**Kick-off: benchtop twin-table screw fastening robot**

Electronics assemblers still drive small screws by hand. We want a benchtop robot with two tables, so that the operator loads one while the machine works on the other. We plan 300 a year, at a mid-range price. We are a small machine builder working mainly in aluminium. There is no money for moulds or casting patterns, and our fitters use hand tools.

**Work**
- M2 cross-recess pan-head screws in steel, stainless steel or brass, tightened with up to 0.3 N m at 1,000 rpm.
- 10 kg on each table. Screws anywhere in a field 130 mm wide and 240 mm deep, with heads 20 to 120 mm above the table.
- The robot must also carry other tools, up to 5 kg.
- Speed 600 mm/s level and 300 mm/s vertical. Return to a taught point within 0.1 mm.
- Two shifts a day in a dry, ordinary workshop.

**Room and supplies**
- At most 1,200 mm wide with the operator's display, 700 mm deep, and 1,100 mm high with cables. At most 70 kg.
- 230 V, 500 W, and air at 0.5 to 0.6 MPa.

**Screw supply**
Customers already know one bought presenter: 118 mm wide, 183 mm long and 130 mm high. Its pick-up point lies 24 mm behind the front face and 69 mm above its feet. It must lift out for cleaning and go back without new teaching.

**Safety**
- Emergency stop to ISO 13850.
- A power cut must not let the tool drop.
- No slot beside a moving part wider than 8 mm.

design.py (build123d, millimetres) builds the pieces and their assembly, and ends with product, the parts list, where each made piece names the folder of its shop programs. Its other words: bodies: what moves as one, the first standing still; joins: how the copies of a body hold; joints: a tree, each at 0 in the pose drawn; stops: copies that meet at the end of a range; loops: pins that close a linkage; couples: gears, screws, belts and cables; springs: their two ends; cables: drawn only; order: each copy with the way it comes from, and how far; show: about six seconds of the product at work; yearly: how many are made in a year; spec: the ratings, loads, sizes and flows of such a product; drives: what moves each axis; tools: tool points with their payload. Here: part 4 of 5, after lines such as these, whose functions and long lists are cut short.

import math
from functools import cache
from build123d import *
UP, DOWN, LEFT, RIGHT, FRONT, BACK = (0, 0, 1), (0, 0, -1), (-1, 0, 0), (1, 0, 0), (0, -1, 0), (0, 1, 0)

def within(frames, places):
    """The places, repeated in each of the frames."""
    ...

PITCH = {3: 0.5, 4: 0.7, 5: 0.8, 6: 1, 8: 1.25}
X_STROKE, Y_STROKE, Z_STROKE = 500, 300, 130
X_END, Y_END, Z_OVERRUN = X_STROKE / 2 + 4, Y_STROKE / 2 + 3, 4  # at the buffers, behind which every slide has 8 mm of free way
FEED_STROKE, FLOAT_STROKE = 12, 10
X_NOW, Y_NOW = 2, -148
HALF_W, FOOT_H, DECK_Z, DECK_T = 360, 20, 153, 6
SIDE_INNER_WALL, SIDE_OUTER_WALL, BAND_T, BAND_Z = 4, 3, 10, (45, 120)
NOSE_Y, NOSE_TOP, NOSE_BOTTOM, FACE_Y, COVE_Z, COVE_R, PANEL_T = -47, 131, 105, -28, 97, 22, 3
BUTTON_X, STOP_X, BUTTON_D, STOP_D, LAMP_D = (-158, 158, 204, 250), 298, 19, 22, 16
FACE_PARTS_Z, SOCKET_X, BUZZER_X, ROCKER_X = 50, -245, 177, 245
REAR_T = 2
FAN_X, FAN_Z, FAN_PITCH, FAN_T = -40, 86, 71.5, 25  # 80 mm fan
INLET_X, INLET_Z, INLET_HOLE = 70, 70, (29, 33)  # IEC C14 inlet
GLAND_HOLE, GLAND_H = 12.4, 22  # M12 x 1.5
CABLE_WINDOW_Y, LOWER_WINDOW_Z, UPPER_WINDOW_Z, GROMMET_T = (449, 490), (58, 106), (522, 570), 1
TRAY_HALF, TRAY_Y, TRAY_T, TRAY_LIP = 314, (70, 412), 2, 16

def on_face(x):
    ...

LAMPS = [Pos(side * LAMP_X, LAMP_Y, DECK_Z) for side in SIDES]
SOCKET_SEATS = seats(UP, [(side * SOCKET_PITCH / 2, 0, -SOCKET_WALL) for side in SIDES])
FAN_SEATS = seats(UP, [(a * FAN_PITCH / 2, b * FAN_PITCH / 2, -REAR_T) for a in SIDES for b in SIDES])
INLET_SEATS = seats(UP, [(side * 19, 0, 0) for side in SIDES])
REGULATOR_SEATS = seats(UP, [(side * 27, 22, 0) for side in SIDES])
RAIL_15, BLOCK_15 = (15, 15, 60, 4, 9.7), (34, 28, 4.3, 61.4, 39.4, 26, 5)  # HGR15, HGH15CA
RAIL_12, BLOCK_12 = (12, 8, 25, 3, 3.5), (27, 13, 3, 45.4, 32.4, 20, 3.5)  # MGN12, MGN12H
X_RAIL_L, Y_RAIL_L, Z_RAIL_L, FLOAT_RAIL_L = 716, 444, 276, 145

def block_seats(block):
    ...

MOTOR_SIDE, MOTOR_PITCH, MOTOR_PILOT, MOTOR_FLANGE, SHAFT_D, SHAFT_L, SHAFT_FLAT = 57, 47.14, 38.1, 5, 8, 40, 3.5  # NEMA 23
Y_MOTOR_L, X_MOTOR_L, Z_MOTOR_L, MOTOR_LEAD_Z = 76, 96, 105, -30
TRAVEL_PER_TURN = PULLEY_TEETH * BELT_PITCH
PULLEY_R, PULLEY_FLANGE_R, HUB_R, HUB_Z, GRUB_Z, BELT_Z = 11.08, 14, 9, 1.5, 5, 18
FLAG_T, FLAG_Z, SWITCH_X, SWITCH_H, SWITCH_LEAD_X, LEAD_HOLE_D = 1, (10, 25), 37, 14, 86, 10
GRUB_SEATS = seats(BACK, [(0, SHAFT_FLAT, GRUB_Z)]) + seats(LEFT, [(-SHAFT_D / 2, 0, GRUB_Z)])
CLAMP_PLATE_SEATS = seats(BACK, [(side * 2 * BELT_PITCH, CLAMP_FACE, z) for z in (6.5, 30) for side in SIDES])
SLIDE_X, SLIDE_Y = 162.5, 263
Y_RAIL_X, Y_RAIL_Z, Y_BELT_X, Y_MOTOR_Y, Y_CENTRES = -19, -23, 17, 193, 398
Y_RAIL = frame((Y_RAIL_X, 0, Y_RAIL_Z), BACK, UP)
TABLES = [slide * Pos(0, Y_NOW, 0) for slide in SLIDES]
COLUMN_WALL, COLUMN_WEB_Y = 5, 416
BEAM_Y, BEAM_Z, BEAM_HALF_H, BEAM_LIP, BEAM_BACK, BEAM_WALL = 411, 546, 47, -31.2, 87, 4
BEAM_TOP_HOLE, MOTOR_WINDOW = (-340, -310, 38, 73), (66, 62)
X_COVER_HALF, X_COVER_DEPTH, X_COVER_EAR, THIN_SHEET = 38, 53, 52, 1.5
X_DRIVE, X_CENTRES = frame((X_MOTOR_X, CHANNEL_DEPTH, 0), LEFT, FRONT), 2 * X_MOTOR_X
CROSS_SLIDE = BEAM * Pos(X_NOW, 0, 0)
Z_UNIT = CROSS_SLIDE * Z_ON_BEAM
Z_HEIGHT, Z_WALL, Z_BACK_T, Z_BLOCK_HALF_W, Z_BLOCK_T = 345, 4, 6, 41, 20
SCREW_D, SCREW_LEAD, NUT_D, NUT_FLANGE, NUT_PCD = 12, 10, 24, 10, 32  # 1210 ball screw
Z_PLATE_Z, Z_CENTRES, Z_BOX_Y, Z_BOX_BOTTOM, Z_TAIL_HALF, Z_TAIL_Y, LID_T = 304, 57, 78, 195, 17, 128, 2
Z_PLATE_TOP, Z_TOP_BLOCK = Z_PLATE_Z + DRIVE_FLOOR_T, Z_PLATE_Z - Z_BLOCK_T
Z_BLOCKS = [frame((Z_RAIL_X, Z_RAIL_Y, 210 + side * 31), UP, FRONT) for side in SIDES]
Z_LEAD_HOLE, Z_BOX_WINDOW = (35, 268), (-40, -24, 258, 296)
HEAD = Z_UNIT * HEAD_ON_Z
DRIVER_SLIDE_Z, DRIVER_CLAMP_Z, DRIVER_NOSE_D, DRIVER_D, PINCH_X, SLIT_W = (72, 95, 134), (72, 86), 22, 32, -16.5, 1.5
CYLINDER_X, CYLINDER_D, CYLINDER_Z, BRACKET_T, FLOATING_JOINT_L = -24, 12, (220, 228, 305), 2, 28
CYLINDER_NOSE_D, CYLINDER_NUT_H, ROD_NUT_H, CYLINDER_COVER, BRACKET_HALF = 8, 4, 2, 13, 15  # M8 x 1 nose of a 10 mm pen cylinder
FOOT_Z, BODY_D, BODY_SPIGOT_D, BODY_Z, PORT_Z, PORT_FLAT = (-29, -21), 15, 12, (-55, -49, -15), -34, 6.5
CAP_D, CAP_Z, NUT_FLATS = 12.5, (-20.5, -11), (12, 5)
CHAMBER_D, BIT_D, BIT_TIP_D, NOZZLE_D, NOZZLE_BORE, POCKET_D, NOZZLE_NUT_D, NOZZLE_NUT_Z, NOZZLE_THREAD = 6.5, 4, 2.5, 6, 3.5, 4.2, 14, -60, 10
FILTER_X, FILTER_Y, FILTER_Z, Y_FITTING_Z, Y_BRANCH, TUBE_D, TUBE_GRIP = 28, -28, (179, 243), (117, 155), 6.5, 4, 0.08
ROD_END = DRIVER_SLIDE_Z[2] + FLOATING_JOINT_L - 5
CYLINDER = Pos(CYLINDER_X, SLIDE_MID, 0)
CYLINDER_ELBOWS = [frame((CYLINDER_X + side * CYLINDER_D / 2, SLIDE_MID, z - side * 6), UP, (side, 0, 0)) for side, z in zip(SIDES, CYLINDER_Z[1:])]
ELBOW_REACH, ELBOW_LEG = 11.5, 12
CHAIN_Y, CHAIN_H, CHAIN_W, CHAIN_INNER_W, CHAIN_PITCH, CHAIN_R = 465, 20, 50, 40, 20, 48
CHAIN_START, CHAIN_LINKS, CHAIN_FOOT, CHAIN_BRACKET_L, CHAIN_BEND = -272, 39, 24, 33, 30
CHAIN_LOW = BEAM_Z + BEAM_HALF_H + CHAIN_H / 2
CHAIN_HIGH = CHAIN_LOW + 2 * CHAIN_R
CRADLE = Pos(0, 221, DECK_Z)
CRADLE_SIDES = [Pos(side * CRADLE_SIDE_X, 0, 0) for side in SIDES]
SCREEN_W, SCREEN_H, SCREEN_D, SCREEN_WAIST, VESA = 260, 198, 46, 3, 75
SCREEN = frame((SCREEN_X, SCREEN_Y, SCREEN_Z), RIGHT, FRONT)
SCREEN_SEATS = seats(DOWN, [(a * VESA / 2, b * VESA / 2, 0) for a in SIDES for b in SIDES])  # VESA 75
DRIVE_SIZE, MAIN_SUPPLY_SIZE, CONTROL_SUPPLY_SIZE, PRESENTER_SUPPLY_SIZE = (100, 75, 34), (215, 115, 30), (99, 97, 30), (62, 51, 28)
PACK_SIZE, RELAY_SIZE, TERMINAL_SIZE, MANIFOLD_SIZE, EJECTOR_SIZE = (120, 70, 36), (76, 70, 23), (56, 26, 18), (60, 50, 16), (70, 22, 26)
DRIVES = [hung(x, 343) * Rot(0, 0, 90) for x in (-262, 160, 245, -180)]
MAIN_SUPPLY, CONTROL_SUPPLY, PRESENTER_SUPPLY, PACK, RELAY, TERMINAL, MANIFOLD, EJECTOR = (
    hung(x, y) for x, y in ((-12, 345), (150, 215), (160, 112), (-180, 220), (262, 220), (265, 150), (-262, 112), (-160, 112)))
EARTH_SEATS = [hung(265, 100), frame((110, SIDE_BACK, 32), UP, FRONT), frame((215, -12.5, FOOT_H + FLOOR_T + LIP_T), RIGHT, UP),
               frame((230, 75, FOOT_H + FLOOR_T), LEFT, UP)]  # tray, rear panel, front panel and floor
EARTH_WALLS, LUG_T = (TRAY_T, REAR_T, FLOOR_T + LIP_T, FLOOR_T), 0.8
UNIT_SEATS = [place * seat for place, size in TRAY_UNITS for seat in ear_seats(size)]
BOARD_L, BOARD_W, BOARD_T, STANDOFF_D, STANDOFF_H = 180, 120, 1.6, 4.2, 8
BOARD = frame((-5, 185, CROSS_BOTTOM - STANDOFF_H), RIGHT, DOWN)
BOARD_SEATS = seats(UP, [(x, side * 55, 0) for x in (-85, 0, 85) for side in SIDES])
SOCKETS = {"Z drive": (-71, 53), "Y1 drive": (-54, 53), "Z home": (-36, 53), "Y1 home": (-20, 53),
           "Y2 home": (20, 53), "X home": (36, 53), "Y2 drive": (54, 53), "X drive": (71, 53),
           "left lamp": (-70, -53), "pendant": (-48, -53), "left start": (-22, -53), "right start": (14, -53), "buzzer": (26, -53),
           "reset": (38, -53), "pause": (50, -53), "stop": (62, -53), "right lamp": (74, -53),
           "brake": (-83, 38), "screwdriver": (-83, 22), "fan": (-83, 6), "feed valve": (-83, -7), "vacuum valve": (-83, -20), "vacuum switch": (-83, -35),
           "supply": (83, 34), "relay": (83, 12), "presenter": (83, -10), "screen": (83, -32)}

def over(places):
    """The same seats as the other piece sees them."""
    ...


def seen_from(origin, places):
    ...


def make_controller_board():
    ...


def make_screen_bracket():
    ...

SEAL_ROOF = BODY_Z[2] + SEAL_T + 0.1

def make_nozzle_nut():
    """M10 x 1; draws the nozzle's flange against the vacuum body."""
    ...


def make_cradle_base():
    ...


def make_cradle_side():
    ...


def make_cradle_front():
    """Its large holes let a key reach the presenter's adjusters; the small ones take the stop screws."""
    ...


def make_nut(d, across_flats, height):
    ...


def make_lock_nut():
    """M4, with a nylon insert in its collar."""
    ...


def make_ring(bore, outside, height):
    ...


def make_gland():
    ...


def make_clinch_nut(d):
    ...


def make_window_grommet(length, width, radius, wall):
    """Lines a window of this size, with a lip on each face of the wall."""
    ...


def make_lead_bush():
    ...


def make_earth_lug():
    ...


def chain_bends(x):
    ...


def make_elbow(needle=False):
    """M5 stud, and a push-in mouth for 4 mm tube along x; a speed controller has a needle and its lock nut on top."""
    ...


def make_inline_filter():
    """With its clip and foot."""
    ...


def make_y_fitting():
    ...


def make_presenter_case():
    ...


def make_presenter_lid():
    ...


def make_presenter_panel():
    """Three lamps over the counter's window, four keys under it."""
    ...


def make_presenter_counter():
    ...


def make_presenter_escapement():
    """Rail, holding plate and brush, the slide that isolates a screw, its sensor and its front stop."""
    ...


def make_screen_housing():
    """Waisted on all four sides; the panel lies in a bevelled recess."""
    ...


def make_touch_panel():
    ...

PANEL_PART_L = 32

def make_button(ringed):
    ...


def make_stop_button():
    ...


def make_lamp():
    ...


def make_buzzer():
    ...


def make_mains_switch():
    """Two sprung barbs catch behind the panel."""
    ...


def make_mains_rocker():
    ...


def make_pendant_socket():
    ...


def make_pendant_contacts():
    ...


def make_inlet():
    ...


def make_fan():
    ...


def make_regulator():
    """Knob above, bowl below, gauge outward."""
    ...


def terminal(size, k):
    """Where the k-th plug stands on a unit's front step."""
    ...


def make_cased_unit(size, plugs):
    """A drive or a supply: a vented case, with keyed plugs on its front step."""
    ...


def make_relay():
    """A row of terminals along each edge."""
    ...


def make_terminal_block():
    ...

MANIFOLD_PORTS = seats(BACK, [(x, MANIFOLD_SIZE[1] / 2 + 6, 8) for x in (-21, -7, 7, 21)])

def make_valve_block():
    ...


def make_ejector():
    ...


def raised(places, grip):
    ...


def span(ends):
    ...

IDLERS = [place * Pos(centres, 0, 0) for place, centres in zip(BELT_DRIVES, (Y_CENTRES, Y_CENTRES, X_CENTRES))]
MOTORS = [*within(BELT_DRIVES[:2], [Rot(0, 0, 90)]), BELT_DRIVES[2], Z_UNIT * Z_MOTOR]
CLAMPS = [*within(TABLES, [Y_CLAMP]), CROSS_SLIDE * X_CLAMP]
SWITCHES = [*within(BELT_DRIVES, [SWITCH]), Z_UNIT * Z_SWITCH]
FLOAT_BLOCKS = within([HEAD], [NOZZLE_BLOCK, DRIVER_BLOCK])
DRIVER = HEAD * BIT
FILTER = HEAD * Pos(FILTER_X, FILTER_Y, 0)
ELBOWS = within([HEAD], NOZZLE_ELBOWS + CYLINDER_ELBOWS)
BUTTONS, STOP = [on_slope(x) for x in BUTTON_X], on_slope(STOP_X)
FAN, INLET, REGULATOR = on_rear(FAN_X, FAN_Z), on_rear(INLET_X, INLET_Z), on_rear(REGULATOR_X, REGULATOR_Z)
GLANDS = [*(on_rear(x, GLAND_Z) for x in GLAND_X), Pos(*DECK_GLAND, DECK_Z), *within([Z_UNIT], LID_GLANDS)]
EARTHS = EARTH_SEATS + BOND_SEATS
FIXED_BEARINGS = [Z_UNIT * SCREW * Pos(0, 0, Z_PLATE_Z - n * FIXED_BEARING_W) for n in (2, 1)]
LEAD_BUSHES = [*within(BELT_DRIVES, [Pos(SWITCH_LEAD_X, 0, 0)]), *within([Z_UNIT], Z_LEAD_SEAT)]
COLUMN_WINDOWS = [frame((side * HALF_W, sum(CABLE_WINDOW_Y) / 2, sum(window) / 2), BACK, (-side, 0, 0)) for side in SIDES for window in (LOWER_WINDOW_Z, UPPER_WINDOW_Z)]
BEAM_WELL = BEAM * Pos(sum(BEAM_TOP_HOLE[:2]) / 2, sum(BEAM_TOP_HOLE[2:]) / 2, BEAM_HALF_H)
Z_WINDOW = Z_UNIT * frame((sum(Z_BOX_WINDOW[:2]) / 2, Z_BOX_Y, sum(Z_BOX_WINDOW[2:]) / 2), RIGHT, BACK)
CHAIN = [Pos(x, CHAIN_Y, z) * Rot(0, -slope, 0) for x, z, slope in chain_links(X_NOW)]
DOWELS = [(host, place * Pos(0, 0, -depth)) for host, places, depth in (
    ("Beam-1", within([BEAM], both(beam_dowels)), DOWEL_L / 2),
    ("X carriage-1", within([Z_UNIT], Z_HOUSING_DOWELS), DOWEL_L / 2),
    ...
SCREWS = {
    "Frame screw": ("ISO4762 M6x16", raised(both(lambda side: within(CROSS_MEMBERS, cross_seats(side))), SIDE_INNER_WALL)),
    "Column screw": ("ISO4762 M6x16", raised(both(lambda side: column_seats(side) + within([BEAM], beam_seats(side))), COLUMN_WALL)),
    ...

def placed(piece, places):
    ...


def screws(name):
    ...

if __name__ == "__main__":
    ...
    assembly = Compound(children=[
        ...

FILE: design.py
        DRIVER * make_nozzle_nut(),  # Nozzle nut-1
        *placed(make_elbow(), ELBOWS[:2]),  # Air elbow
        *placed(make_elbow(needle=True), ELBOWS[2:]),  # Speed controller
        FILTER * make_inline_filter(),  # Inline filter-1
        FILTER * Pos(0, 0, Y_FITTING_Z[1] - 12) * make_ring(2.5, TUBE_D, FILTER_Z[0] - Y_FITTING_Z[1] + 24),  # Link tube-1
        FILTER * make_y_fitting(),  # Y fitting-1

        CRADLE * make_cradle_base(),  # Cradle base-1
        *placed(make_cradle_side(), within([CRADLE], CRADLE_SIDES)),  # Cradle side
        CRADLE * make_cradle_front(),  # Cradle front-1
        CRADLE * make_presenter_case(),  # Presenter case-1
        CRADLE * make_presenter_lid(),  # Presenter lid-1
        CRADLE * make_presenter_panel(),  # Presenter panel-1
        CRADLE * make_presenter_counter(),  # Presenter counter-1
        CRADLE * make_presenter_escapement(),  # Presenter escapement-1
        Location() * make_screen_bracket(),  # Screen bracket-1
        SCREEN * make_screen_housing(),  # Screen housing-1
        SCREEN * make_touch_panel(),  # Touch panel-1

        *placed(make_button(True), BUTTONS[:2]),  # Start button
        *placed(make_button(False), BUTTONS[2:]),  # Push button
        *placed(make_nut(BUTTON_D, 22, 3), raised(BUTTONS, -PANEL_T - 3)),  # Button nut
        STOP * make_stop_button(),  # Emergency stop button-1
        STOP * make_ring(STOP_D + 0.3, 39, 1),  # Stop legend ring-1
        STOP * Pos(0, 0, -PANEL_T - 5) * make_nut(STOP_D, 26, 5),  # Stop nut-1
        *placed(make_lamp(), LAMPS),  # Ready lamp
        on_face(BUZZER_X) * make_buzzer(),  # Buzzer-1
        *placed(make_nut(LAMP_D, 19, 3), raised(LAMPS, -DECK_T - 3) + raised([on_face(BUZZER_X)], -PANEL_T - 3)),  # Lamp nut
        on_face(ROCKER_X) * make_mains_switch(),  # Mains switch-1
        on_face(ROCKER_X) * make_mains_rocker(),  # Mains switch rocker-1
        on_face(SOCKET_X) * make_pendant_socket(),  # Pendant socket-1
        on_face(SOCKET_X) * make_pendant_contacts(),  # Pendant socket insert-1
        INLET * make_inlet(),  # Mains inlet-1
        FAN * make_fan(),  # Fan-1
        *placed(make_lock_nut(), raised(over(within([FAN], FAN_SEATS)), FAN_T)),  # Fan nut
        REGULATOR * make_regulator(),  # Air regulator-1
        *placed(make_gland(), GLANDS),  # Gland
        *placed(make_nut(12, 15, 3), raised(GLANDS[:2], -REAR_T - 3) + raised(GLANDS[3:], -LID_T - 3)),  # Gland nut
        *placed(make_cased_unit(DRIVE_SIZE, 4), DRIVES),  # Stepper drive
        MAIN_SUPPLY * make_cased_unit(MAIN_SUPPLY_SIZE, 5),  # Drive supply-1
        CONTROL_SUPPLY * make_cased_unit(CONTROL_SUPPLY_SIZE, 2),  # Control supply-1
        PRESENTER_SUPPLY * make_cased_unit(PRESENTER_SUPPLY_SIZE, 2),  # Presenter supply-1
        PACK * make_cased_unit(PACK_SIZE, 3),  # Screwdriver supply-1
        RELAY * make_relay(),  # Stop relay-1
        TERMINAL * make_terminal_block(),  # Terminal block-1
        MANIFOLD * make_valve_block(),  # Valve block-1
        EJECTOR * make_ejector(),  # Vacuum ejector-1
        *placed(make_ring(4.3, 8, LUG_T), EARTHS),  # Earth lock washer
        *placed(make_earth_lug(), raised(EARTHS, LUG_T)),  # Earth lug
        *placed(make_nut(4, 7, 3.2), raised(EARTH_SEATS, 2 * LUG_T)),  # Earth nut
        *placed(make_clinch_nut(4), raised(over(UNIT_SEATS), TRAY_T) + raised(over(within([REGULATOR], REGULATOR_SEATS)), REAR_T)),  # Clinch nut
        *placed(make_clinch_nut(3), raised(over(within([INLET], INLET_SEATS)), REAR_T)),  # Inlet nut
        *placed(make_window_grommet(span(CABLE_WINDOW_Y), span(LOWER_WINDOW_Z), 6, COLUMN_WALL), COLUMN_WINDOWS),  # Column grommet
        BEAM_WELL * make_window_grommet(span(BEAM_TOP_HOLE[:2]), span(BEAM_TOP_HOLE[2:]), 5, BEAM_WALL),  # Beam grommet-1
        Z_WINDOW * make_window_grommet(span(Z_BOX_WINDOW[:2]), span(Z_BOX_WINDOW[2:]), 6, THIN_SHEET),  # Z cover grommet-1
        *placed(make_lead_bush(), LEAD_BUSHES),  # Grommet
        BOARD * make_controller_board(),  # Controller board-1
        *placed(make_ring(3, STANDOFF_D, STANDOFF_H), raised(within([BOARD], BOARD_SEATS), -STANDOFF_H)),  # Standoff

        *screws("Frame screw"),  # Frame screw
        *screws("Column screw"),  # Column screw
        *screws("Corner screw"),  # Corner screw
        *screws("Rear panel screw"),  # Rear panel screw
        *screws("Floor screw"),  # Floor screw
        *screws("Tray screw"),  # Tray screw
        *screws("Unit screw"),  # Unit screw
        *screws("Earth stud"),  # Earth stud
        *screws("Bond screw"),  # Bond screw
        *screws("Board screw"),  # Board screw
        *screws("End plate screw"),  # End plate screw
        *screws("Deck screw"),  # Deck screw
        *screws("Socket screw"),  # Socket screw
        *screws("Fan screw"),  # Fan screw
        *screws("Inlet screw"),  # Inlet screw
        *screws("Regulator screw"),  # Regulator screw
        *screws("Housing screw"),  # Housing screw
        *screws("Rail screw"),  # Rail screw
        *screws("Block screw"),  # Block screw
        *screws("Motor screw"),  # Motor screw
        *screws("Pulley set screw"),  # Pulley set screw
        *screws("Bridge screw"),  # Bridge screw
        *screws("Idler screw"),  # Idler screw
        *screws("Lug screw"),  # Lug screw
        *screws("Jack screw"),  # Jack screw
        *screws("Clamp screw"),  # Clamp screw
        *screws("Clamp plate screw"),  # Clamp plate screw
        *screws("Flag screw"),  # Flag screw
        *screws("Switch screw"),  # Switch screw
        *screws("End block screw"),  # End block screw
        *screws("Y cap screw"),  # Y cap screw
        *screws("Saddle screw"),  # Saddle screw
        *screws("Column cap screw"),  # Column cap screw
        *screws("Beam cover screw"),  # Beam cover screw
        *screws("Motor cover screw"),  # Motor cover screw
        *screws("Z housing screw"),  # Z housing screw
        *screws("Z block screw"),  # Z block screw
        *screws("Z cover screw"),  # Z cover screw
        *screws("Z plate screw"),  # Z plate screw
        *screws("Lid screw"),  # Lid screw
        *screws("Ball nut screw"),  # Ball nut screw
        *screws("Nut bracket screw"),  # Nut bracket screw
        *screws("Tool plate screw"),  # Tool plate screw
        *screws("Float rail screw"),  # Float rail screw
        *screws("Float block screw"),  # Float block screw
        *screws("Stop bar screw"),  # Stop bar screw
        *screws("Feed stop screw"),  # Feed stop screw
        *screws("Nozzle bracket screw"),  # Nozzle bracket screw
        *screws("Pinch screw"),  # Pinch screw
        *screws("Driver clamp screw"),  # Driver clamp screw
        *screws("Head bracket screw"),  # Head bracket screw
        *screws("Body set screw"),  # Body set screw
        *screws("Cradle screw"),  # Cradle screw
        *screws("Cradle side screw"),  # Cradle side screw
        *screws("Cradle front screw"),  # Cradle front screw
        *screws("Presenter set screw"),  # Presenter set screw
        *screws("Presenter stop screw"),  # Presenter stop screw
        *screws("Screen screw"),  # Screen screw
        *screws("Chain screw"),  # Chain screw
    ])


# ---------------------------------------------------------------- product

def one(*pieces):
    return [f"{piece}-1" for piece in pieces]


def some(piece, first, last=None):
    return [f"{piece}-{n}" for n in range(first, (last or first) + 1)]


def nth(k, *sets):
    """The k-th set of each (piece, copies in a set)."""
    return [name for piece, count in sets for name in some(piece, (k - 1) * count + 1, k * count)]


def every(piece):
    return some(piece, 1, len(SCREWS[piece][1]))


def at(place, x=0.0, y=0.0, z=0.0):
    return [round(v, 3) for v in (place * Pos(x, y, z)).position]


def axis_of(place):
    return [round(v, 6) for v in (place * Pos(0, 0, 1)).position - place.position]


def thread(d, start, end, male=False, pitch=None):
    return {"male": male, "d": d, "pitch": pitch or PITCH[d], "from": list(start), "to": list(end)}


def threads(places, d, depth, pitch=None):
    return [thread(d, at(place), at(place, z=-depth), pitch=pitch) for place in places]


def stud(d, z0, z1, pitch=None):
    return [thread(d, (0, 0, z0), (0, 0, z1), True, pitch)]


def made(name, material, finish, **more):
    return {name: {"folder": name.lower().replace(" ", "_"), "material": material, "finish": finish, **more}}


def bought(name, what, material, finish, grams, **more):
    return {name: {"bought": what, "material": material, "finish": finish, "grams": grams, **more}}


def panel_nut(name, d, height, grams, pitch=1):
    return bought(name, f"panel nut M{d}x{pitch}", "brass", "nickel", grams, threads=threads([Pos(0, 0, height)], d, height, pitch))


PROFILE, PLATE, ALLOY_SHEET, STEEL_SHEET = "aluminium 6063-T6", "aluminium 6061-T6", "aluminium 5052-H32", "steel DC01"

BRIGHT, SILVER_PAINT, GREY, BLACK, STEEL = "#e6e7e9 anodised aluminium", "#dedfe0 paint", "#97999b anodised aluminium", "black plastic", "stainless steel"
Y_MOTOR = "closed-loop stepper motor NEMA 23, 1.2 N m, 3 A, with 1000-line encoder, shaft 8 x 40"
X_MOTOR = "closed-loop stepper motor NEMA 23, 2 N m, 4 A, with 1000-line encoder, shaft 8 x 40"
Z_MOTOR_NAME = "closed-loop stepper motor NEMA 23, 1.2 N m, 3 A, with 1000-line encoder and 1 N m power-off brake 24 V, shaft 8 x 40"
SCREWDRIVER = "brushless electric screwdriver 30 V 60 W, 0.55 N m, 1000 rpm, geared motor with Hall sensors and torque clutch"
PRESENTER, AIR_CYLINDER = "screw presenter for M2, 15 V 15 W", "double-acting pneumatic cylinder, 10 mm bore, 30 stroke, long rod, M8x1 nose, 6 bar"
BALL_SCREW, TOUCH_SCREEN = "ball screw 1210, 12 x 10 lead, with nut", "7 inch touch screen in housing, 24 V 5 W"
PAIRED_BEARING = "sealed angular contact ball bearing 7000AC DB, 10 x 26 x 8, of a matched pair with light preload"
ROCKER, PENDANT = "lit double-pole rocker switch KCD4, 250 V 16 A", "D-sub DE-9 panel socket"
BRIGHT_SCREWS = ("End plate screw", "Socket screw", "Y cap screw", "Saddle screw", "Column cap screw", "Beam cover screw", "Z cover screw", "Lid screw", "Motor cover screw", "Pinch screw",
                 "Rear panel screw", "Floor screw", "Deck screw", "Fan screw", "Inlet screw", "Regulator screw", "Earth stud", "Bond screw", "Board screw")

PIECES = {}
for entry in (
    *(made(name, PROFILE, SILVER_PAINT) for name in ("Front panel",)),
    *(made(name, PROFILE, BRIGHT) for name in ("Left side member", "Right side member", "Left column", "Right column", "Beam", "Beam cover", "Y housing", "Z housing", "Z cover")),
    made("Y cover", PROFILE, GREY), made("Y cap", ALLOY_SHEET, GREY), made("Deck", PLATE, "#9a9b98 anodised aluminium"), made("End plate", ALLOY_SHEET, SILVER_PAINT),
    *(made(name, PLATE, BRIGHT) for name in (
        "Cross member", "Corner block", "Y end block", "Y carriage", "Y belt clamp", "X belt clamp", "Pulley bridge", "Idler block", "Tension lug", "X carriage", "Z foot block", "Z top block",
        "Z motor plate", "Z carriage", "Nut bracket", "Tool plate", "Nozzle stop", "Stop bar", "Driver slide", "Driver clamp", "Nozzle slide", "Nozzle bracket",
        "Cradle base", "Cradle side", "Cradle front")),
    made("Saddle", PLATE, "#b4b6b8 anodised aluminium"),
    *(made(name, ALLOY_SHEET, BRIGHT) for name in ("Floor", "Column cap", "X motor cover", "Z motor cover", "Z lid", "Clamp plate")),
    *(made(name, STEEL_SHEET, "zinc steel") for name in ("Tray", "Home flag", "Cylinder bracket")),
    made("Rear panel", STEEL_SHEET, SILVER_PAINT), made("Screen bracket", "mild steel S235", "black paint"),
    made("Idler axle", "alloy steel 42CrMo4", "blackened steel"), made("Nozzle", "stainless steel 303", STEEL),
    made("Spring post", "free-cutting steel 11SMnPb30", "blackened steel", threads=stud(3, -1.5, -6)),
    made("Vacuum body", "brass C360", "brass", threads=stud(NOZZLE_THREAD, BODY_Z[1] - 1.5, BODY_Z[0], 1) + stud(NOZZLE_THREAD, CAP_Z[0] + 1.5, BODY_Z[2], 1)),
    made("Seal cap", "brass C360", "brass", threads=[thread(NOZZLE_THREAD, (0, 0, CAP_Z[0]), (0, 0, SEAL_ROOF - 1.5), pitch=1)]),
    made("Bit seal", "acetal (POM)", "white plastic"),
    made("Nozzle nut", "stainless steel 303", STEEL, threads=threads([Pos(0, 0, BODY_Z[1] - 0.4)], NOZZLE_THREAD, 6.1, 1)),
    made("Controller board", "FR4", "green plastic"),

    *(bought(name, f"profile rail HGR15, {length} long", "steel", "steel", round(1.45 * length)) for name, length in (("X rail", X_RAIL_L), ("Y rail", Y_RAIL_L), ("Z rail", Z_RAIL_L))),
    bought("Rail block", "rail block HGH15CA", "steel", "steel", 180, threads=threads(block_seats(BLOCK_15), 4, BLOCK_15[6])),
    bought("Float rail", f"profile rail MGN12, {FLOAT_RAIL_L} long", "steel", "steel", 94),
    bought("Float block", "rail block MGN12H", "steel", "steel", 54, threads=threads(block_seats(BLOCK_12), 3, BLOCK_12[6])),
    bought("Y motor", Y_MOTOR, "steel", "black paint", 660), bought("Y rotor", Y_MOTOR, "steel", "steel", 240),
    bought("X motor", X_MOTOR, "steel", "black paint", 900), bought("X rotor", X_MOTOR, "steel", "steel", 400),
    bought("Z motor", Z_MOTOR_NAME, "steel", "black paint", 960), bought("Z rotor", Z_MOTOR_NAME, "steel", "steel", 290),
    bought("Pulley", "timing pulley HTD 3M, 24 teeth, 15 wide, bore 8", "aluminium", "aluminium", 22,
           threads=[entry for seat, wall in zip(GRUB_SEATS, (HUB_R - SHAFT_FLAT, HUB_R - SHAFT_D / 2)) for entry in threads(raised([seat], wall), 4, wall)]),
    bought("Idler", "toothed idler pulley HTD 3M, 24 teeth, 15 wide, bore 16", "aluminium", "aluminium", 11),
    bought("Idler spacer", "spacer sleeve 5 x 8 x 6", "steel", "steel", 1.4),
    *(bought(name, f"toothed belt HTD 3M, 3 mm pitch, 15 wide, steel cord, {2 * centres + TRAVEL_PER_TURN} long", "polyurethane", "black rubber", round(0.045 * (2 * centres + TRAVEL_PER_TURN)))
      for name, centres in (("X belt", X_CENTRES), ("Y belt", Y_CENTRES), ("Z belt", Z_CENTRES))),
    *({name: {"bought": standard}} for name, standard in (
        ("Idler inner ring", "BEARING 625"), ("Idler outer ring", "BEARING 625"),
        ("Floating inner ring", "BEARING 608"), ("Floating outer ring", "BEARING 608"), ("Idler clip", "DIN6799 4"), ("Floating clip", "DIN6799 7"),
        ("Outboard inner ring", "BEARING 688"), ("Outboard outer ring", "BEARING 688"), ("Cylinder nut", "ISO4035 M8x1"), ("Rod nut", "ISO4035 M4"), ("Fan nut", "ISO10511 M4"),
        ("Bearing lock nut", "ISO4035 M10x1"), ("Feed stop nut", "ISO4032 M4"), ("Column dowel", "ISO2338 5x16"), ("Dowel", "ISO2338 4x12"),
        ("Gland", "GLAND M12"), ("Earth nut", "ISO4032 M4"), ("Standoff", "STANDOFF M3x8"), ("Clinch nut", "CLINCH M4"), ("Inlet nut", "CLINCH M3"))),
    bought("Ball screw", BALL_SCREW, "steel", "steel", 265, threads=stud(10, Z_PLATE_TOP + 1, Z_PLATE_Z - 1, 1)), bought("Ball nut", BALL_SCREW, "steel", "steel", 130),
    bought("Fixed inner ring", PAIRED_BEARING, "steel", "steel", 6), bought("Fixed outer ring", PAIRED_BEARING, "steel", "steel", 14),
    bought("Bearing shim", "shim ring DIN 988, 19 x 26 x 0.5", "steel", "steel", 1),
    bought("Earth lock washer", "serrated lock washer DIN 6798 A 4.3", "spring steel", "zinc steel", 0.2), bought("Earth lug", "crimp ring lug M4", "brass", "nickel", 1.5),
    bought("Grommet", "rubber grommet for a 10 mm hole in a 6 mm wall", "rubber", "black rubber", 0.3),
    *(bought(name, f"rubber grommet strip for a {wall:g} mm wall, cut to length", "rubber", "black rubber", grams)
      for name, wall, grams in (("Column grommet", COLUMN_WALL, 2), ("Beam grommet", BEAM_WALL, 1.5), ("Z cover grommet", THIN_SHEET, 0.7))),
    bought("Home switch", "slotted photoelectric home switch, NPN, 24 V", "PBT", BLACK, 3),
    bought("Buffer", "polyurethane buffer 12 x 10, 90 Shore A, 500 N/mm, 3 J, with M4 stud", "polyurethane", "black rubber", 2, threads=stud(4, 0, -8)),
    bought("Foot", "rubber machine foot 28 x 20 with M8 stud", "rubber", "black rubber", 25, threads=stud(8, 0, -BAND_T)),
    bought("Slot strip", "cover strip for a 6 mm T-slot, cut to length", "PVC", "#2c2c2e plastic", 7),
    bought("Lid post", "hexagon spacer M4 x 35, male-female", "brass", "brass", 12, threads=stud(4, 0, -6) + threads([Pos(0, 0, Z_HEIGHT - Z_PLATE_TOP)], 4, 8)),
    *(bought(name, "cable drag chain 15 x 40, R48", "PA6", "#26262a plastic", grams) for name, grams in (("Chain fixed end", 9), ("Chain link", 6), ("Chain moving end", 9))),
    bought("Screwdriver", SCREWDRIVER, "ABS", "#18181a plastic", 365), bought("Screwdriver lever", SCREWDRIVER, "ABS", "#9c1c20 plastic", 4),
    bought("Screwdriver collar", SCREWDRIVER, "brass", "nickel", 8), bought("Screwdriver plug", SCREWDRIVER, "PVC", BLACK, 8), bought("Screwdriver spindle", SCREWDRIVER, "steel", "blackened steel", 35),
    bought("Bit", "cross-head driver bit PH0, 4 mm shank, 130 long", "tool steel", "steel", 11),
    bought("Feed cylinder", AIR_CYLINDER, "stainless steel", STEEL, 33,
           threads=stud(CYLINDER_NOSE_D, CYLINDER_Z[1], CYLINDER_Z[0], 1) + threads(seen_from(CYLINDER, CYLINDER_ELBOWS), 5, 3)),
    bought("Piston rod", AIR_CYLINDER, "stainless steel", STEEL, 14, threads=stud(4, ROD_END + 8, ROD_END)),
    bought("Floating joint", "floating joint M4 for a 10 mm cylinder", "steel", "nickel", 10, threads=stud(4, 0, -8) + threads([Pos(0, 0, FLOATING_JOINT_L)], 4, 6.5)),
    bought("Speed controller", "meter-out speed controller, elbow M5, 4 mm tube", "PBT", BLACK, 7, threads=stud(5, 0, -3)),
    bought("Nozzle spring", "extension spring 0.6 x 5, 25 free between the eyes, 0.6 N/mm", "spring steel", "blackened steel", 1),
    bought("Air elbow", "push-in swivel elbow M5, 4 mm tube", "PBT", BLACK, 4, threads=stud(5, 0, -3)),
    bought("Inline filter", "inline vacuum filter for 4 mm tube, with holder", "PP", "#e4dcc8 plastic", 16),
    bought("Link tube", "polyurethane tube 4 x 2.5", "polyurethane", "#e9e6dc plastic", 1),
    bought("Y fitting", "push-in Y fitting, 4 mm tube", "PBT", BLACK, 7),
    bought("Presenter case", PRESENTER, "steel", "#222224 paint", 2700), bought("Presenter lid", PRESENTER, "acrylic", "#40362f plastic", 20),
    bought("Presenter panel", PRESENTER, "PC", "#b4c6e0 plastic", 5), bought("Presenter counter", PRESENTER, "PC", "#8c1418 plastic", 2),
    bought("Presenter escapement", PRESENTER, "stainless steel", STEEL, 200),
    bought("Screen housing", TOUCH_SCREEN, "ABS", "#1a1a1c plastic", 650, threads=threads(SCREEN_SEATS, 4, 8)), bought("Touch panel", TOUCH_SCREEN, "ABS", "#34363c plastic", 600),
    bought("Start button", "metal push button 19 mm with ring, 24 V 1 A", "stainless steel", STEEL, 22, threads=stud(BUTTON_D, 0, -20, 1)),
    bought("Push button", "metal push button 19 mm, two contacts, 24 V 1 A", "stainless steel", STEEL, 22, threads=stud(BUTTON_D, 0, -20, 1)),
    bought("Emergency stop button", "emergency stop switch 22 mm, twist release, two NC contacts, 24 V 3 A", "PC", "#d8242a plastic", 40, threads=stud(STOP_D, 0, -20, 1)),
    bought("Stop legend ring", "emergency stop legend plate 22 x 39", "PC", "#f2c200 plastic", 1),
    bought("Ready lamp", "green LED signal lamp 16 mm, 24 V 0.5 W", "PC", "#4cf080 plastic", 10, threads=stud(LAMP_D, 0, -20, 1)),
    bought("Buzzer", "panel buzzer 16 mm, 24 V 0.5 W", "PC", "#5c1216 plastic", 12, threads=stud(LAMP_D, 0, -20, 1)),
    panel_nut("Button nut", BUTTON_D, 3, 3), panel_nut("Stop nut", STOP_D, 5, 5), panel_nut("Lamp nut", LAMP_D, 3, 2), panel_nut("Gland nut", 12, 3, 2, 1.5),
    bought("Mains switch", ROCKER, "PA6", BLACK, 14), bought("Mains switch rocker", ROCKER, "PC", "#f02810 plastic", 2),
    bought("Pendant socket", PENDANT, "steel", "nickel", 6, threads=threads(SOCKET_SEATS, 3, 6)), bought("Pendant socket insert", PENDANT, "PBT", "#1850b0 plastic", 2),
    bought("Mains inlet", "IEC C14 mains inlet with line filter and 6 A fuse, 250 V", "PA6", BLACK, 55),
    bought("Fan", "fan 80 x 25, 24 V 2 W", "PBT", BLACK, 80),
    bought("Air regulator", "air filter-regulator with gauge, 6 mm ports, 0.5 to 8 bar", "aluminium", "#2a2a2c paint", 260),
    bought("Stepper drive", "closed-loop stepper driver, 24 to 48 V, 6 A", "aluminium", "#202022 paint", 280),
    bought("Drive supply", "enclosed power supply 230 V to 36 V, 9.7 A, 350 W", "aluminium", "aluminium", 760),
    bought("Control supply", "enclosed power supply 230 V to 24 V, 3.2 A, 75 W", "aluminium", "aluminium", 300),
    bought("Presenter supply", "enclosed power supply 230 V to 15 V, 1 A, 15 W", "aluminium", "aluminium", 130),
    bought("Screwdriver supply", "screwdriver power supply 230 V to 30 V, 60 W, with start input and torque output", "ABS", BLACK, 400),
    bought("Stop relay", "safety relay, two channels, monitored manual reset, three force-guided contacts 250 V 8 A, 24 V 2 W", "PC", "#e8c818 plastic", 170),
    bought("Terminal block", "shrouded terminal block, 250 V 20 A", "PA6", "grey plastic", 45),
    bought("Valve block", "manifold with two spring-return 5/2 solenoid valves, 24 V 2.5 W each", "aluminium", "aluminium", 260),
    bought("Vacuum ejector", "vacuum ejector with silencer and vacuum switch, 24 V", "PBT", "#3060a8 plastic", 80),
    *({name: {"bought": standard, "finish": STEEL if name in BRIGHT_SCREWS else "blackened steel"}} for name, (standard, _) in SCREWS.items()),
):
    PIECES.update(entry)

AXES = ("left table", "right table", "cross slide", "lift")


def clamp_set(k):
    return nth(k, ("Clamp plate", 1), ("Clamp plate screw", 4), ("Clamp screw", 2), ("Home flag", 1), ("Flag screw", 2))


def dowels(host):
    return [f"Dowel-{n}" for n, (piece, _) in enumerate(DOWELS, 1) if piece == host]


def table(k):
    return nth(k, ("Y carriage", 1), ("Saddle", 1), ("Saddle screw", 4), ("Rail block", 2), ("Block screw", 8), ("Y belt clamp", 1)) + clamp_set(k) + dowels(f"Y carriage-{k}")


ROTORS = ("Y rotor-1", "Y rotor-2", "X rotor-1", "Z rotor-1")
STATORS = ("Y motor-1", "Y motor-2", "X motor-1", "Z motor-1")
BELTS = ("Y belt-1", "Y belt-2", "X belt-1", "Z belt-1")
BELT_CLAMPS = ("Y belt clamp-1", "Y belt clamp-2", "X belt clamp-1")
BODIES = {
    "frame": one("Deck"),
    "left table": table(1),
    "right table": table(2),
    "cross slide": [
        *one("X carriage", "X belt clamp", "Z housing", "Z cover", "Z foot block", "Z top block", "Z motor plate", "Z motor cover", "Z lid", "Z rail", "Z motor", "Z belt", "Floating outer ring",
             "Bearing shim", "Chain moving end", "Z cover grommet"), "Grommet-4", *some("Gland", 4, 7), *some("Gland nut", 3, 6),
        *clamp_set(3), *some("Rail block", 5, 8), *some("Block screw", 17, 32), *dowels("X carriage-1"), *some("Lid post", 1, 4), *some("Fixed outer ring", 1, 2), *some("Buffer", 7, 8),
        *some("Rail screw", 41, 45), *some("Motor cover screw", 5, 8), *some("Chain screw", 3, 4), *nth(4, ("Motor screw", 4), ("Home switch", 1), ("Switch screw", 2)),
        *every("Z housing screw"), *every("Z block screw"), *every("Z cover screw"), *every("Z plate screw"), *every("Lid screw")],
    "lift": [
        *one("Z carriage", "Nut bracket", "Ball nut", "Tool plate", "Float rail", "Nozzle stop", "Stop bar", "Cylinder bracket", "Feed cylinder", "Cylinder nut", "Inline filter", "Link tube", "Y fitting"),
        *some("Rail block", 9, 10), *some("Block screw", 33, 40), *nth(4, ("Home flag", 1), ("Flag screw", 2)), *some("Feed stop nut", 1, 2), *some("Spring post", 1, 2),
        *some("Nozzle spring", 1, 2), *some("Speed controller", 1, 2), *every("Ball nut screw"), *every("Nut bracket screw"), *every("Tool plate screw"), *every("Float rail screw"),
        *every("Stop bar screw"), *every("Feed stop screw"), *every("Head bracket screw"), *dowels("Z carriage-1")],
    "driver slide": [
        *one("Driver slide", "Driver clamp", "Screwdriver", "Screwdriver lever", "Screwdriver collar", "Screwdriver plug", "Piston rod", "Rod nut", "Floating joint", "Pinch screw"),
        *nth(2, ("Float block", 1), ("Float block screw", 4)), *every("Driver clamp screw")],
    "spindle": one("Screwdriver spindle", "Bit"),
    "nozzle slide": [
        *one("Nozzle slide", "Nozzle bracket", "Vacuum body", "Bit seal", "Seal cap", "Nozzle", "Nozzle nut", "Body set screw"),
        *nth(1, ("Float block", 1), ("Float block screw", 4)), *some("Spring post", 3, 4), *some("Air elbow", 1, 2), *every("Nozzle bracket screw")],
    "ball screw": [*one("Ball screw", "Bearing lock nut", "Floating inner ring", "Floating clip"), *some("Fixed inner ring", 1, 2), *nth(5, ("Pulley", 1), ("Pulley set screw", 2))],
    **{f"{axis} rotor": [rotor, *nth(k, ("Pulley", 1), ("Pulley set screw", 2)), *some("Outboard inner ring", 1, 3)[k - 1:k]] for k, (axis, rotor) in enumerate(zip(AXES, ROTORS), 1)},
    **{f"{axis} idler": nth(k, ("Idler", 1), ("Idler outer ring", 2)) for k, axis in enumerate(AXES[:3], 1)},
    **{f"chain {k}": some("Chain link", k) for k in range(1, CHAIN_LINKS + 1)},
}


def slide(name, on, moves, place, way, low, high):
    return {"name": name, "type": "slide", "on": on, "moves": moves, "at": at(place), "axis": list(way), "range": [low, high]}


def hinge(name, on, moves, place):
    return {"name": name, "type": "hinge", "on": on, "moves": moves, "at": at(place), "axis": axis_of(place)}


# X, Y and Z run from buffer to buffer, a few mm past the working strokes; the cylinder goes from end to end only
JOINTS = [
    *(slide(f"Y{k}", "frame", AXES[k - 1], TABLES[k - 1] * Y_RAIL, BACK, -Y_END - Y_NOW, Y_END - Y_NOW) for k in (1, 2)),
    slide("X", "frame", "cross slide", CROSS_SLIDE, RIGHT, -X_END - X_NOW, X_END - X_NOW),
    {**slide("Z", "cross slide", "lift", Z_UNIT * Z_BLOCKS[0], UP, -Z_STROKE - Z_OVERRUN, Z_OVERRUN),
     "after": {"X": -SLIDE_X - X_NOW}},  # the whole stroke is for the tables; over the presenter, Z goes down to the pick-up point only
    slide("feed", "lift", "driver slide", FLOAT_BLOCKS[1], UP, -FEED_STROKE, 0),
    slide("float", "lift", "nozzle slide", FLOAT_BLOCKS[0], UP, 0, FLOAT_STROKE),
    hinge("spindle", "driver slide", "spindle", DRIVER * Pos(0, 0, DRIVER_CLAMP_Z[0])),
    hinge("Z screw", "cross slide", "ball screw", FIXED_BEARINGS[1]),
    *(hinge(f"{name} motor", on, f"{axis} rotor", place) for name, on, axis, place in zip(("Y1", "Y2", "X", "Z"), ("frame", "frame", "frame", "cross slide"), AXES, MOTORS)),
    *(hinge(f"{name} idler", "frame", f"{axis} idler", place * Pos(0, 0, BELT_Z)) for name, axis, place in zip(("Y1", "Y2", "X"), AXES, IDLERS)),
    *({**hinge(f"chain {k}", f"chain {k - 1}" if k > 1 else "frame", f"chain {k}", link * Rot(90, 0, 0)), "limp": True,
       "range": [round(-bend - (k > 1), 2), round(CHAIN_BEND - bend, 2)]} for k, (link, bend) in enumerate(zip(CHAIN, chain_bends(X_NOW)), 1)),
]

COUPLES = [
    *({"follows": f"{name} motor", "drive": name, "ratio": 360 / TRAVEL_PER_TURN, "between": [f"Pulley-{k}", BELT_CLAMPS[k - 1]], "belt": BELTS[k - 1]}
      for k, name in enumerate(("Y1", "Y2", "X"), 1)),
    *({"follows": f"{name} idler", "drive": f"{name} motor", "between": [f"Idler-{k}", f"Pulley-{k}"], "belt": BELTS[k - 1]} for k, name in enumerate(("Y1", "Y2", "X"), 1)),
    {"follows": "Z screw", "drive": "Z", "ratio": -360 / SCREW_LEAD, "between": ["Ball screw-1", "Ball nut-1"], "unit": True},
    {"follows": "Z motor", "drive": "Z screw", "between": ["Pulley-4", "Pulley-5"], "belt": "Z belt-1"},
]


def put(copies, way, travel=100, **more):
    return [{"put": list(copies), "from": list(way), "travel": travel, **more}]


def screw(piece, first=1, last=None, travel=40):
    """Drives these screws, one step for each direction."""
    places, ways = SCREWS[piece][1], {}
    for n in range(first, (last or len(places)) + 1):
        ways.setdefault(tuple(axis_of(places[n - 1])), []).append(f"{piece}-{n}")
    return [step for way, copies in ways.items() for step in put(copies, way, travel)]


def screw_set(piece, k, count):
    return screw(piece, (k - 1) * count + 1, k * count)


def start(*copies):
    return [{"put": list(copies)}]


def group(name, steps, way, travel=100, **more):
    return [{"group": name, "steps": steps}, *put([f"@{name}"], way, travel, **more)]


def opposite(way):
    return [-v for v in way]


def pins(host):
    """Presses in the dowels of this piece."""
    return [step for name in dowels(host) for step in put([name], axis_of(DOWELS[int(name.split("-")[1]) - 1][1]), 20)]


def motor_steps(k):
    """A motor, offered up from behind the floor."""
    return put([STATORS[k - 1], ROTORS[k - 1]], opposite(axis_of(MOTORS[k - 1])), 160) + screw_set("Motor screw", k, 4)


def belt_steps(k):
    """On the bench, the open belt is laid round pulley and idler, and the clamp is closed on its ends."""
    up, side, axis = axis_of(IDLERS[k - 1]), axis_of(CLAMPS[k - 1] * CLAMP_PLATE_SEATS[0]), AXES[k - 1]
    lower, upper = ([f"Idler outer ring-{n}", f"Idler inner ring-{n}"] for n in (2 * k - 1, 2 * k))
    wheel = start(f"Idler-{k}") + put(lower, opposite(up), 20) + put([f"Idler spacer-{k}"], up, 20) + put(upper, up, 20)
    idler = (start(f"Idler block-{k}") + put([f"Idler axle-{k}"], opposite(up), 40) + group(f"{axis} idler wheel", wheel, up, 40)
             + put([f"Idler clip-{k}"], opposite(axis_of(IDLERS[k - 1] * Rot(0, 90, 0))), 0.5))
    clamp = start(BELT_CLAMPS[k - 1]) + put([f"Home flag-{k}"], opposite(side), 20) + screw_set("Flag screw", k, 2)
    return ([{"group": f"{axis} tensioner", "steps": idler}] + start(f"@{axis} tensioner", f"Pulley-{k}") + [{"put": [BELTS[k - 1]], "in_place": "wound"}]
            + [{"group": f"{axis} clamp", "steps": clamp}, {"put": [f"@{axis} clamp"], "path": [[-2 * v for v in side], [60 * v for v in up]]}]
            + put([f"Clamp plate-{k}"], side, 20) + screw_set("Clamp plate screw", k, 4))


def belt_drive_steps(k):
    """The closed belt goes in with both its pulleys. The rotor is turned to bring each set screw in line with the channel's open end; the jack screw tensions the belt last."""
    up, axis = axis_of(IDLERS[k - 1]), AXES[k - 1]
    bridge = start(f"Pulley bridge-{k}") + put([f"Outboard outer ring-{k}", f"Outboard inner ring-{k}"], up, 20)
    return (motor_steps(k) + put([f"Grommet-{k}"], up, 20) + put([f"Home switch-{k}"], up) + screw_set("Switch screw", k, 2)
            + group(f"{axis} lug", start(f"Tension lug-{k}") + screw_set("Jack screw", k, 1), up) + screw_set("Lug screw", k, 2)
            + group(f"{axis} belt", belt_steps(k), up) + screw("Pulley set screw", 2 * k - 1, 2 * k, travel=6)
            + group(f"{axis} bridge", bridge, up) + screw_set("Bridge screw", k, 2) + screw_set("Idler screw", k, 2))


def y_housing_steps(k):
    steps = start(f"Y housing-{k}") + put([f"Y rail-{k}"], UP) + screw_set("Rail screw", k, 8) + belt_drive_steps(k)
    return (group(f"{AXES[k - 1]} housing", steps, UP, 160) + screw_set("Housing screw", k, 6)
            + put([f"Rail block-{2 * k}"], FRONT, 200) + put([f"Rail block-{2 * k - 1}"], FRONT, 200))


def y_table_steps(k):
    carriage = start(f"Y carriage-{k}") + pins(f"Y carriage-{k}")
    ends = [step for n, way in ((2 * k - 1, BACK), (2 * k, FRONT))
            for step in group(f"end block {n}", start(f"Y end block-{n}") + put([f"Buffer-{n}"], way, 20), UP) + screw_set("End block screw", n, 2)]
    return (ends + group(f"{AXES[k - 1]} carriage", carriage, UP) + screw_set("Block screw", k, 8) + screw_set("Clamp screw", k, 2)
            + put([f"Y cap-{2 * k - 1}"], FRONT, 40) + screw("Y cap screw", 8 * k - 7, 8 * k - 6)
            + put([f"Y cover-{k}"], UP) + put([f"Y cap-{2 * k}"], BACK) + screw("Y cap screw", 8 * k - 5, 8 * k) + put([f"Saddle-{k}"], UP) + screw_set("Saddle screw", k, 4))


def lug_steps(k):
    return [step for piece in ("Earth lock washer", "Earth lug") for step in put(some(piece, k), axis_of(EARTHS[k - 1]), 20)]


def earth_steps(k):
    return screw("Earth stud", k, k) + lug_steps(k) + put(some("Earth nut", k), axis_of(EARTHS[k - 1]), 20)


def bond_steps(k):
    return lug_steps(len(EARTH_SEATS) + k) + screw("Bond screw", k, k)


SLOPE_WAY, TRAY_NUTS, REAR_NUTS = axis_of(STOP), some("Clinch nut", 1, len(UNIT_SEATS)), some("Clinch nut", len(UNIT_SEATS) + 1, len(UNIT_SEATS) + 2) + some("Inlet nut", 1, 2)
TRAY_STEPS = (
    start("Tray-1") + put(some("Standoff", 1, 6) + TRAY_NUTS, UP, 20) + put(one("Controller board"), DOWN) + screw("Board screw")
    + put(some("Stepper drive", 1, 4) + one("Drive supply", "Control supply", "Presenter supply", "Screwdriver supply", "Stop relay", "Terminal block", "Valve block", "Vacuum ejector"), DOWN)
    + screw("Unit screw") + earth_steps(1))
FRONT_STEPS = (
    start("Front panel-1") + earth_steps(3) + put(some("Start button", 1, 2) + some("Push button", 1, 2) + one("Stop legend ring"), SLOPE_WAY) + put(one("Emergency stop button"), SLOPE_WAY)
    + put(some("Button nut", 1, 4) + one("Stop nut"), opposite(SLOPE_WAY), 50) + put(one("Buzzer"), FRONT) + put(["Lamp nut-3"], BACK)
    + put(one("Mains switch", "Mains switch rocker"), FRONT) + put(one("Pendant socket", "Pendant socket insert"), BACK) + screw("Socket screw"))
REAR_STEPS = (
    start("Rear panel-1") + put(REAR_NUTS, FRONT, 20) + earth_steps(2) + put(one("Fan"), FRONT) + screw("Fan screw") + put(some("Fan nut", 1, 4), FRONT, 20)
    + put(one("Mains inlet") + some("Gland", 1, 2), BACK) + screw("Inlet screw")
    + put(some("Gland nut", 1, 2), FRONT) + put(one("Air regulator"), BACK) + screw("Regulator screw"))
DECK_STEPS = start("Deck-1") + put(some("Ready lamp", 1, 2) + ["Gland-3"], UP) + put(some("Lamp nut", 1, 2), DOWN) + bond_steps(3)
CRADLE_STEPS = start("Cradle base-1") + put(some("Cradle side", 1, 2), UP) + screw("Cradle side screw") + put(one("Cradle front"), FRONT) + screw("Cradle front screw")
PRESENTER_PARTS = one("Presenter case", "Presenter lid", "Presenter panel", "Presenter counter", "Presenter escapement")
BEAM_STEPS = (
    start("Beam-1") + put(one("Beam grommet"), UP, 20) + put(some("X rail", 1, 2), FRONT) + screw("Rail screw", 17, 40) + belt_drive_steps(3)
    + put(["Rail block-5", "Rail block-7"], LEFT, 400) + put(["Rail block-6", "Rail block-8"], RIGHT, 400) + put(one("X motor cover"), BACK) + screw("Motor cover screw", 1, 4) + pins("Beam-1")
    + group("cross slide carriage", start("X carriage-1") + pins("X carriage-1"), FRONT) + screw("Block screw", 17, 32) + screw_set("Clamp screw", 3, 2))
SCREW_STEPS = (
    start("Ball screw-1", "Ball nut-1") + put(one("Nut bracket"), UP, 180) + screw("Ball nut screw") + put(["Home flag-4"], LEFT, 20) + screw_set("Flag screw", 4, 2)
    + put(one("Floating inner ring", "Floating outer ring"), DOWN, 20) + put(one("Floating clip"), LEFT, 20)
    + group("top block", start("Z top block-1") + put(["Buffer-8"], DOWN, 20) + put(one("Bearing shim"), UP, 30)
            + [step for n in (1, 2) for step in put([f"Fixed inner ring-{n}", f"Fixed outer ring-{n}"], UP, 30)], UP)
    + put(one("Bearing lock nut"), UP, 40) + group("foot block", start("Z foot block-1") + put(["Buffer-7"], UP, 20), DOWN, 40))
Z_STEPS = (
    group("Z body", start("Z housing-1") + put(["Grommet-4"], BACK, 20), FRONT) + screw("Z housing screw") + put(one("Z rail"), FRONT) + screw("Rail screw", 41, 45) + put(["Home switch-4"], FRONT) + screw_set("Switch screw", 4, 2)
    + put(["Rail block-9"], UP, 250) + put(["Rail block-10"], UP, 250) + group("ball screw set", SCREW_STEPS, FRONT) + screw("Z block screw")
    + group("lift carriage", start("Z carriage-1") + pins("Z carriage-1"), FRONT) + screw("Block screw", 33, 40) + screw("Nut bracket screw")
    # the ball nut's screws, slack until now, are tightened with a ball-ended key once the carriage has been run down and up again
    + group("Z drive", start("Z motor plate-1") + motor_steps(4), UP, 160) + screw("Z plate screw")
    + group("Z belt set", start("Pulley-4", "Pulley-5") + [{"put": ["Z belt-1"], "in_place": "wound"}], UP, 40) + screw("Pulley set screw", 7, 10)  # both pulleys go on together, in their belt
    + put(some("Lid post", 1, 4), UP, 20) + group("Z box", start("Z motor cover-1") + put(one("Z cover grommet"), BACK, 20), BACK, 160) + screw("Motor cover screw", 5, 8)
    + put(one("Z cover"), FRONT) + screw("Z cover screw")
    + group("lid", start("Z lid-1") + put(some("Gland", 4, 7), UP, 20) + put(some("Gland nut", 3, 6), DOWN, 20), UP) + screw("Lid screw"))
NOZZLE_STEPS = (
    start("Vacuum body-1") + put(one("Nozzle"), DOWN, 20) + put(one("Nozzle nut"), DOWN, 40) + put(one("Nozzle bracket"), UP, 40) + screw("Body set screw")
    + put(one("Bit seal"), UP, 20) + put(one("Seal cap"), UP, 20) + put(["Air elbow-1"], LEFT, 20) + put(["Air elbow-2"], RIGHT, 20))
DRIVER_PARTS = one("Screwdriver", "Screwdriver lever", "Screwdriver collar", "Screwdriver plug", "Screwdriver spindle")
HEAD_STEPS = (
    start("Tool plate-1") + put(one("Float rail"), FRONT) + screw("Float rail screw") + put(["Float block-1"], DOWN) + put(["Float block-2"], UP, 160)
    + put(one("Nozzle stop", "Stop bar") + some("Spring post", 1, 2), FRONT) + screw("Stop bar screw") + put(some("Feed stop nut", 1, 2), UP, 20) + screw("Feed stop screw")
    + group("nozzle carrier", start("Nozzle slide-1") + put(some("Spring post", 3, 4), BACK, 20), FRONT) + screw_set("Float block screw", 1, 4)
    + [{"put": some("Nozzle spring", 1, 2), "in_place": "opened"}]  # their eyes are hooks, drawn shut
    + group("driver carrier", start("Driver slide-1") + put(one("Driver clamp"), FRONT, 20) + screw("Driver clamp screw") + put(one("Floating joint"), UP, 20), FRONT)
    + screw_set("Float block screw", 2, 4)
    + group("cylinder", start("Cylinder bracket-1") + put(one("Feed cylinder", "Piston rod"), UP) + put(one("Cylinder nut"), DOWN) + put(one("Rod nut"), DOWN, 20), UP)
    + screw("Head bracket screw", 1, 2)  # the rod nut is then locked against the floating joint
    + put(["Speed controller-1"], LEFT, 20) + put(["Speed controller-2"], RIGHT, 20))
ORDER = (
    start("Left side member-1") + bond_steps(1)
    + [step for k in (1, 2, 3) for step in group(f"cross member {k}", start(f"Cross member-{k}") + pins(f"Cross member-{k}"), RIGHT, 20)] + screw("Frame screw", 1, 6)
    + group("right side", start("Right side member-1") + bond_steps(2), RIGHT, 40) + screw("Frame screw", 7, 12)
    + put(some("Foot", 1, 4), DOWN, 20) + put(some("Slot strip", 1, 2), UP, 20)
    + y_housing_steps(1) + y_housing_steps(2) + group("deck set", DECK_STEPS, UP) + screw("Deck screw")
    + group("cradle", CRADLE_STEPS, UP) + screw("Cradle screw") + put(PRESENTER_PARTS, UP) + screw("Presenter stop screw") + screw("Presenter set screw")
    + y_table_steps(1) + y_table_steps(2)
    + put(some("Corner block", 1, 2), FRONT, 40) + screw("Corner screw") + put(["End plate-1"], LEFT, 20) + screw("End plate screw", 4, 5)
    + group("front set", FRONT_STEPS, FRONT) + put(["End plate-2"], RIGHT, 20) + screw("End plate screw", 1, 3) + screw("End plate screw", 6, 10)
    + put(some("Column dowel", 1, 2), LEFT, 20) + put(some("Column dowel", 3, 4), RIGHT, 20)
    + group("left upright", start("Left column-1") + put(["Buffer-5", *some("Column grommet", 1, 2)], RIGHT, 20), LEFT, 40) + screw("Column screw", 1, 4)
    + group("beam set", BEAM_STEPS, RIGHT, 40) + screw("Column screw", 5, 8)
    + group("right upright", start("Right column-1") + put(["Buffer-6", *some("Column grommet", 3, 4)], LEFT, 20), RIGHT, 40) + screw("Column screw", 9, 16)
    + put(some("Column cap", 1, 2), UP, 20) + screw("Column cap screw") + put(one("Beam cover"), FRONT) + screw("Beam cover screw")
    + Z_STEPS + group("head", HEAD_STEPS, FRONT) + screw("Tool plate screw")
    + group("driver", start(*DRIVER_PARTS) + put(one("Bit"), DOWN, 30), UP, 360) + screw("Pinch screw")
    + group("nozzle set", NOZZLE_STEPS, DOWN, 60) + screw("Nozzle bracket screw")  # it slides up over the bit, which is fed into its guide and lines it up
    + group("filter set", start("Inline filter-1") + put(one("Link tube"), DOWN, 20) + put(one("Y fitting"), DOWN, 20), RIGHT, 60) + screw("Head bracket screw", 3, 4)
    + put(one("Chain fixed end"), UP) + put(one("Chain moving end"), DOWN, 40) + screw("Chain screw")
    + [{"put": some("Chain link", k), "in_place": "opened"} for k in range(1, CHAIN_LINKS + 1)]  # the links snap together, and the chain is laid in whole
    + put(one("Screen bracket"), RIGHT, 40) + screw("Screen screw", 1, 4) + put(one("Screen housing", "Touch panel"), FRONT) + screw("Screen screw", 5, 8)
    + group("rear set", REAR_STEPS, BACK) + screw("Rear panel screw")
    + group("electrics", TRAY_STEPS, DOWN) + screw("Tray screw")  # all leads are plugged in now, from below
    + group("floor set", start("Floor-1") + earth_steps(4), DOWN, 40) + screw("Floor screw"))

# ---------------------------------------------------------------- cables and tubes

HIGH, MIDDLE, LOW, LOWEST = 46, 39.5, 34, 29.5  # the layers in which cables cross under the units
RISER_X, WINDOW_Z, EDGE_X = HALF_W + 16, 75, TRAY_HALF + 11
CABLE, MAINS, EARTH, TUBE = "black rubber", "#3a3a3c rubber", "#9ab820 plastic", "#e9e6dc plastic"


def point(body, place, way):
    return [body, [round(v, 2) for v in place], [round(v, 4) for v in Vector(*way).normalized()]]


def laid(d, *corners, body="frame"):
    """Straight runs through the corners, bent at 3.6 diameters."""
    corners = [Vector(*corner) for corner in corners]
    ways = [(b - a).normalized() for a, b in zip(corners, corners[1:])]
    stations = [(corners[0], ways[0])]
    for corner, before, after in zip(corners[1:], ways, ways[1:]):
        reach = 3.6 * d * math.tan(math.radians(before.get_angle(after)) / 2)
        stations += [(corner - before * reach, before), (corner + after * reach, after)]
    stations.append((corners[-1], ways[-1]))
    kept = [here for here, following in zip(stations, stations[1:]) if (following[0] - here[0]).length > 0.5] + stations[-1:]
    return [point(body, place, way) for place, way in kept]


def line(d, through, finish=CABLE):
    return {"d": d, "finish": finish, "through": through}


def wire(d, *corners, finish=CABLE):
    return line(d, laid(d, *corners), finish)


def rise(plug, z, *via):
    """Straight off a plug to a layer, and along it."""
    return [plug, (*plug[:2], z), *((*corner, z) for corner in via)]


def drop(plug, z, *via):
    return rise(plug, z, *via[::-1])[::-1]


def jumper(d, start, end, z, *via, finish=CABLE):
    return wire(d, *rise(start, z, *via), *drop(end, z), finish=finish)


def socket(name):
    return at(BOARD, *SOCKETS[name], BOARD_T + 6)


def drive_plug(axis, k):
    """0: phases, 1: encoder, 2: 36 V, 3: step, direction and alarm."""
    return at(DRIVES[("Y1", "Y2", "X", "Z").index(axis)] * terminal(DRIVE_SIZE, k))


def motor_lead(k, lead, out=0):
    """0: phases, 1: encoder."""
    y, below = ((-5, 0), (5, 9))[lead]
    return at(MOTORS[k], -MOTOR_SIDE / 2 - 3 - out, y, MOTOR_LEAD_Z - below)


def into_z_motor(x, z, end):
    """In by the window of the motor's cover, to the back of its outlet."""
    return [point("cross slide", at(Z_UNIT, x, Z_BOX_Y, z), (0, -1, -0.5)), point("cross slide", at(MOTORS[3], x, 11, MOTOR_LEAD_Z + end), FRONT)]


def home_lead(k, past=0):
    return at(SWITCHES[k], 23 + past, 0, 4)


def panel_lead(place, plug, z, length=PANEL_PART_L):
    """From the back of a button or lamp down to a layer, and on to its plug."""
    back = Vector(*at(place, z=-length))
    way = Vector(*axis_of(place))
    return wire(3, back, back - way * ((back.Z - z) / way.Z), *drop(plug, z))


def through_chain(d, y, start, *after, shift=0):
    """From the tray up the left column and through the drag chain; after: the corners on the cross slide; shift: two thin leads share a lane."""
    well, riser, low = sum(BEAM_TOP_HOLE[:2]) / 2 + shift, shift - RISER_X, CHAIN_LOW - shift
    fixed = laid(d, *start, (-285, y, start[-1][2]), (-EDGE_X, y, WINDOW_Z + shift), (riser, y, WINDOW_Z + shift), (riser, y, BEAM_Z - shift), (well, y, BEAM_Z - shift),
                 (well, y, low), (CHAIN_START - 10, y, low))
    moving = [point(f"chain {k}", at(link, CHAIN_PITCH / 2, y - CHAIN_Y, -shift), axis_of(link * Rot(0, 90, 0))) for k, link in enumerate(CHAIN, 1) if k % 2]
    return fixed + moving + laid(d, (X_NOW, y, CHAIN_HIGH + shift), *after, body="cross slide")


def over_lid(d, y, start, k, body, height, *head):
    """Through the chain and the k-th gland of the lid, then in a free arch to the head; the arch has slack for the whole of Z."""
    top = Vector(*at(GLANDS[3 + k], z=GLAND_H))
    across = Vector(*head[0][1][:2]) - Vector(top.X, top.Y)
    return (through_chain(d, y, start, (top.X, y, CHAIN_HIGH), (top.X, top.Y, CHAIN_HIGH), top)
            + [point(body, top + across / 2 + Vector(0, 0, height), across), *head])


def up_right_column(d, end, plug, z, *via):
    """From a lead in the beam's duct down to the tray."""
    y = end[-1][1]
    return wire(d, *end, (RISER_X, y, end[-1][2]), (RISER_X, y, WINDOW_Z), (EDGE_X, y, WINDOW_Z), (285, y, z), *drop(plug, z, *via))


def on_head(body, x, y, z, way):
    return point(body, at(HEAD, x, y, z), way)


def mouth(body, elbow):
    return point(body, at(elbow, ELBOW_LEG, 0, ELBOW_REACH), opposite(axis_of(elbow * Rot(0, 90, 0))))

def valve_tube(k, z, *via):
    port = at(MANIFOLD * MANIFOLD_PORTS[k])
    return [port, (port[0], port[1] + 18, port[2]), (port[0], port[1] + 18, z), *((*corner, z) for corner in via)]


def screw_terminal(place, size, x, y):
    return at(place, x, y, size[2])


def relay_terminal(k, row):
    """Row -1: the contacts; row 1: coil, stop channels and reset."""
    return screw_terminal(RELAY, RELAY_SIZE, 14 * k, 28 * row)


SUPPLY_PLUGS = [[at(place * terminal(size, k)) for k in range(5)] for place, size in (
    (MAIN_SUPPLY, MAIN_SUPPLY_SIZE), (CONTROL_SUPPLY, CONTROL_SUPPLY_SIZE), (PRESENTER_SUPPLY, PRESENTER_SUPPLY_SIZE), (PACK, PACK_SIZE))]
MAINS_IN, *MAINS_TAPS, EARTH_TAP = (screw_terminal(TERMINAL, TERMINAL_SIZE, x, y) for x, y in ((0, -7), (20, 7), (20, -7), (-10, -7), (-20, 7)))
INLET_BACK, SWITCH_BACK = at(INLET, z=-42), at(on_face(ROCKER_X), z=-24)
INLET_EARTH = (INLET_X, INLET_BACK[1], 59)
TRAY_LUG, REAR_LUG, FRONT_LUG, FLOOR_LUG, LEFT_LUG, RIGHT_LUG, DECK_LUG = (at(seat, 16, 0, 3.4) for seat in EARTHS)
SCREEN_LEAD = at(SCREEN, -79, -SCREEN_H / 2 + 1, 25)
HOME_RUN = SWITCH_LEAD_X - SWITCH_X - 21  # from a switch to the bend through its grommet
LANES = [452.7, 458.3, 462.9, 467.5, 472.6, 476.7, 480.8]  # side by side in column, well and chain

CABLES = [
    # mains
    wire(6, INLET_BACK, (INLET_X, 420, INLET_Z), (318, 420, INLET_Z), (318, 50, INLET_Z), (ROCKER_X + 7, 40, FACE_PARTS_Z), (ROCKER_X + 7, *SWITCH_BACK[1:]), finish=MAINS),
    wire(6, (ROCKER_X - 7, *SWITCH_BACK[1:]), (ROCKER_X - 7, 30, FACE_PARTS_Z), (ROCKER_X - 7, 75, HIGH), *drop(MAINS_IN, HIGH), finish=MAINS),
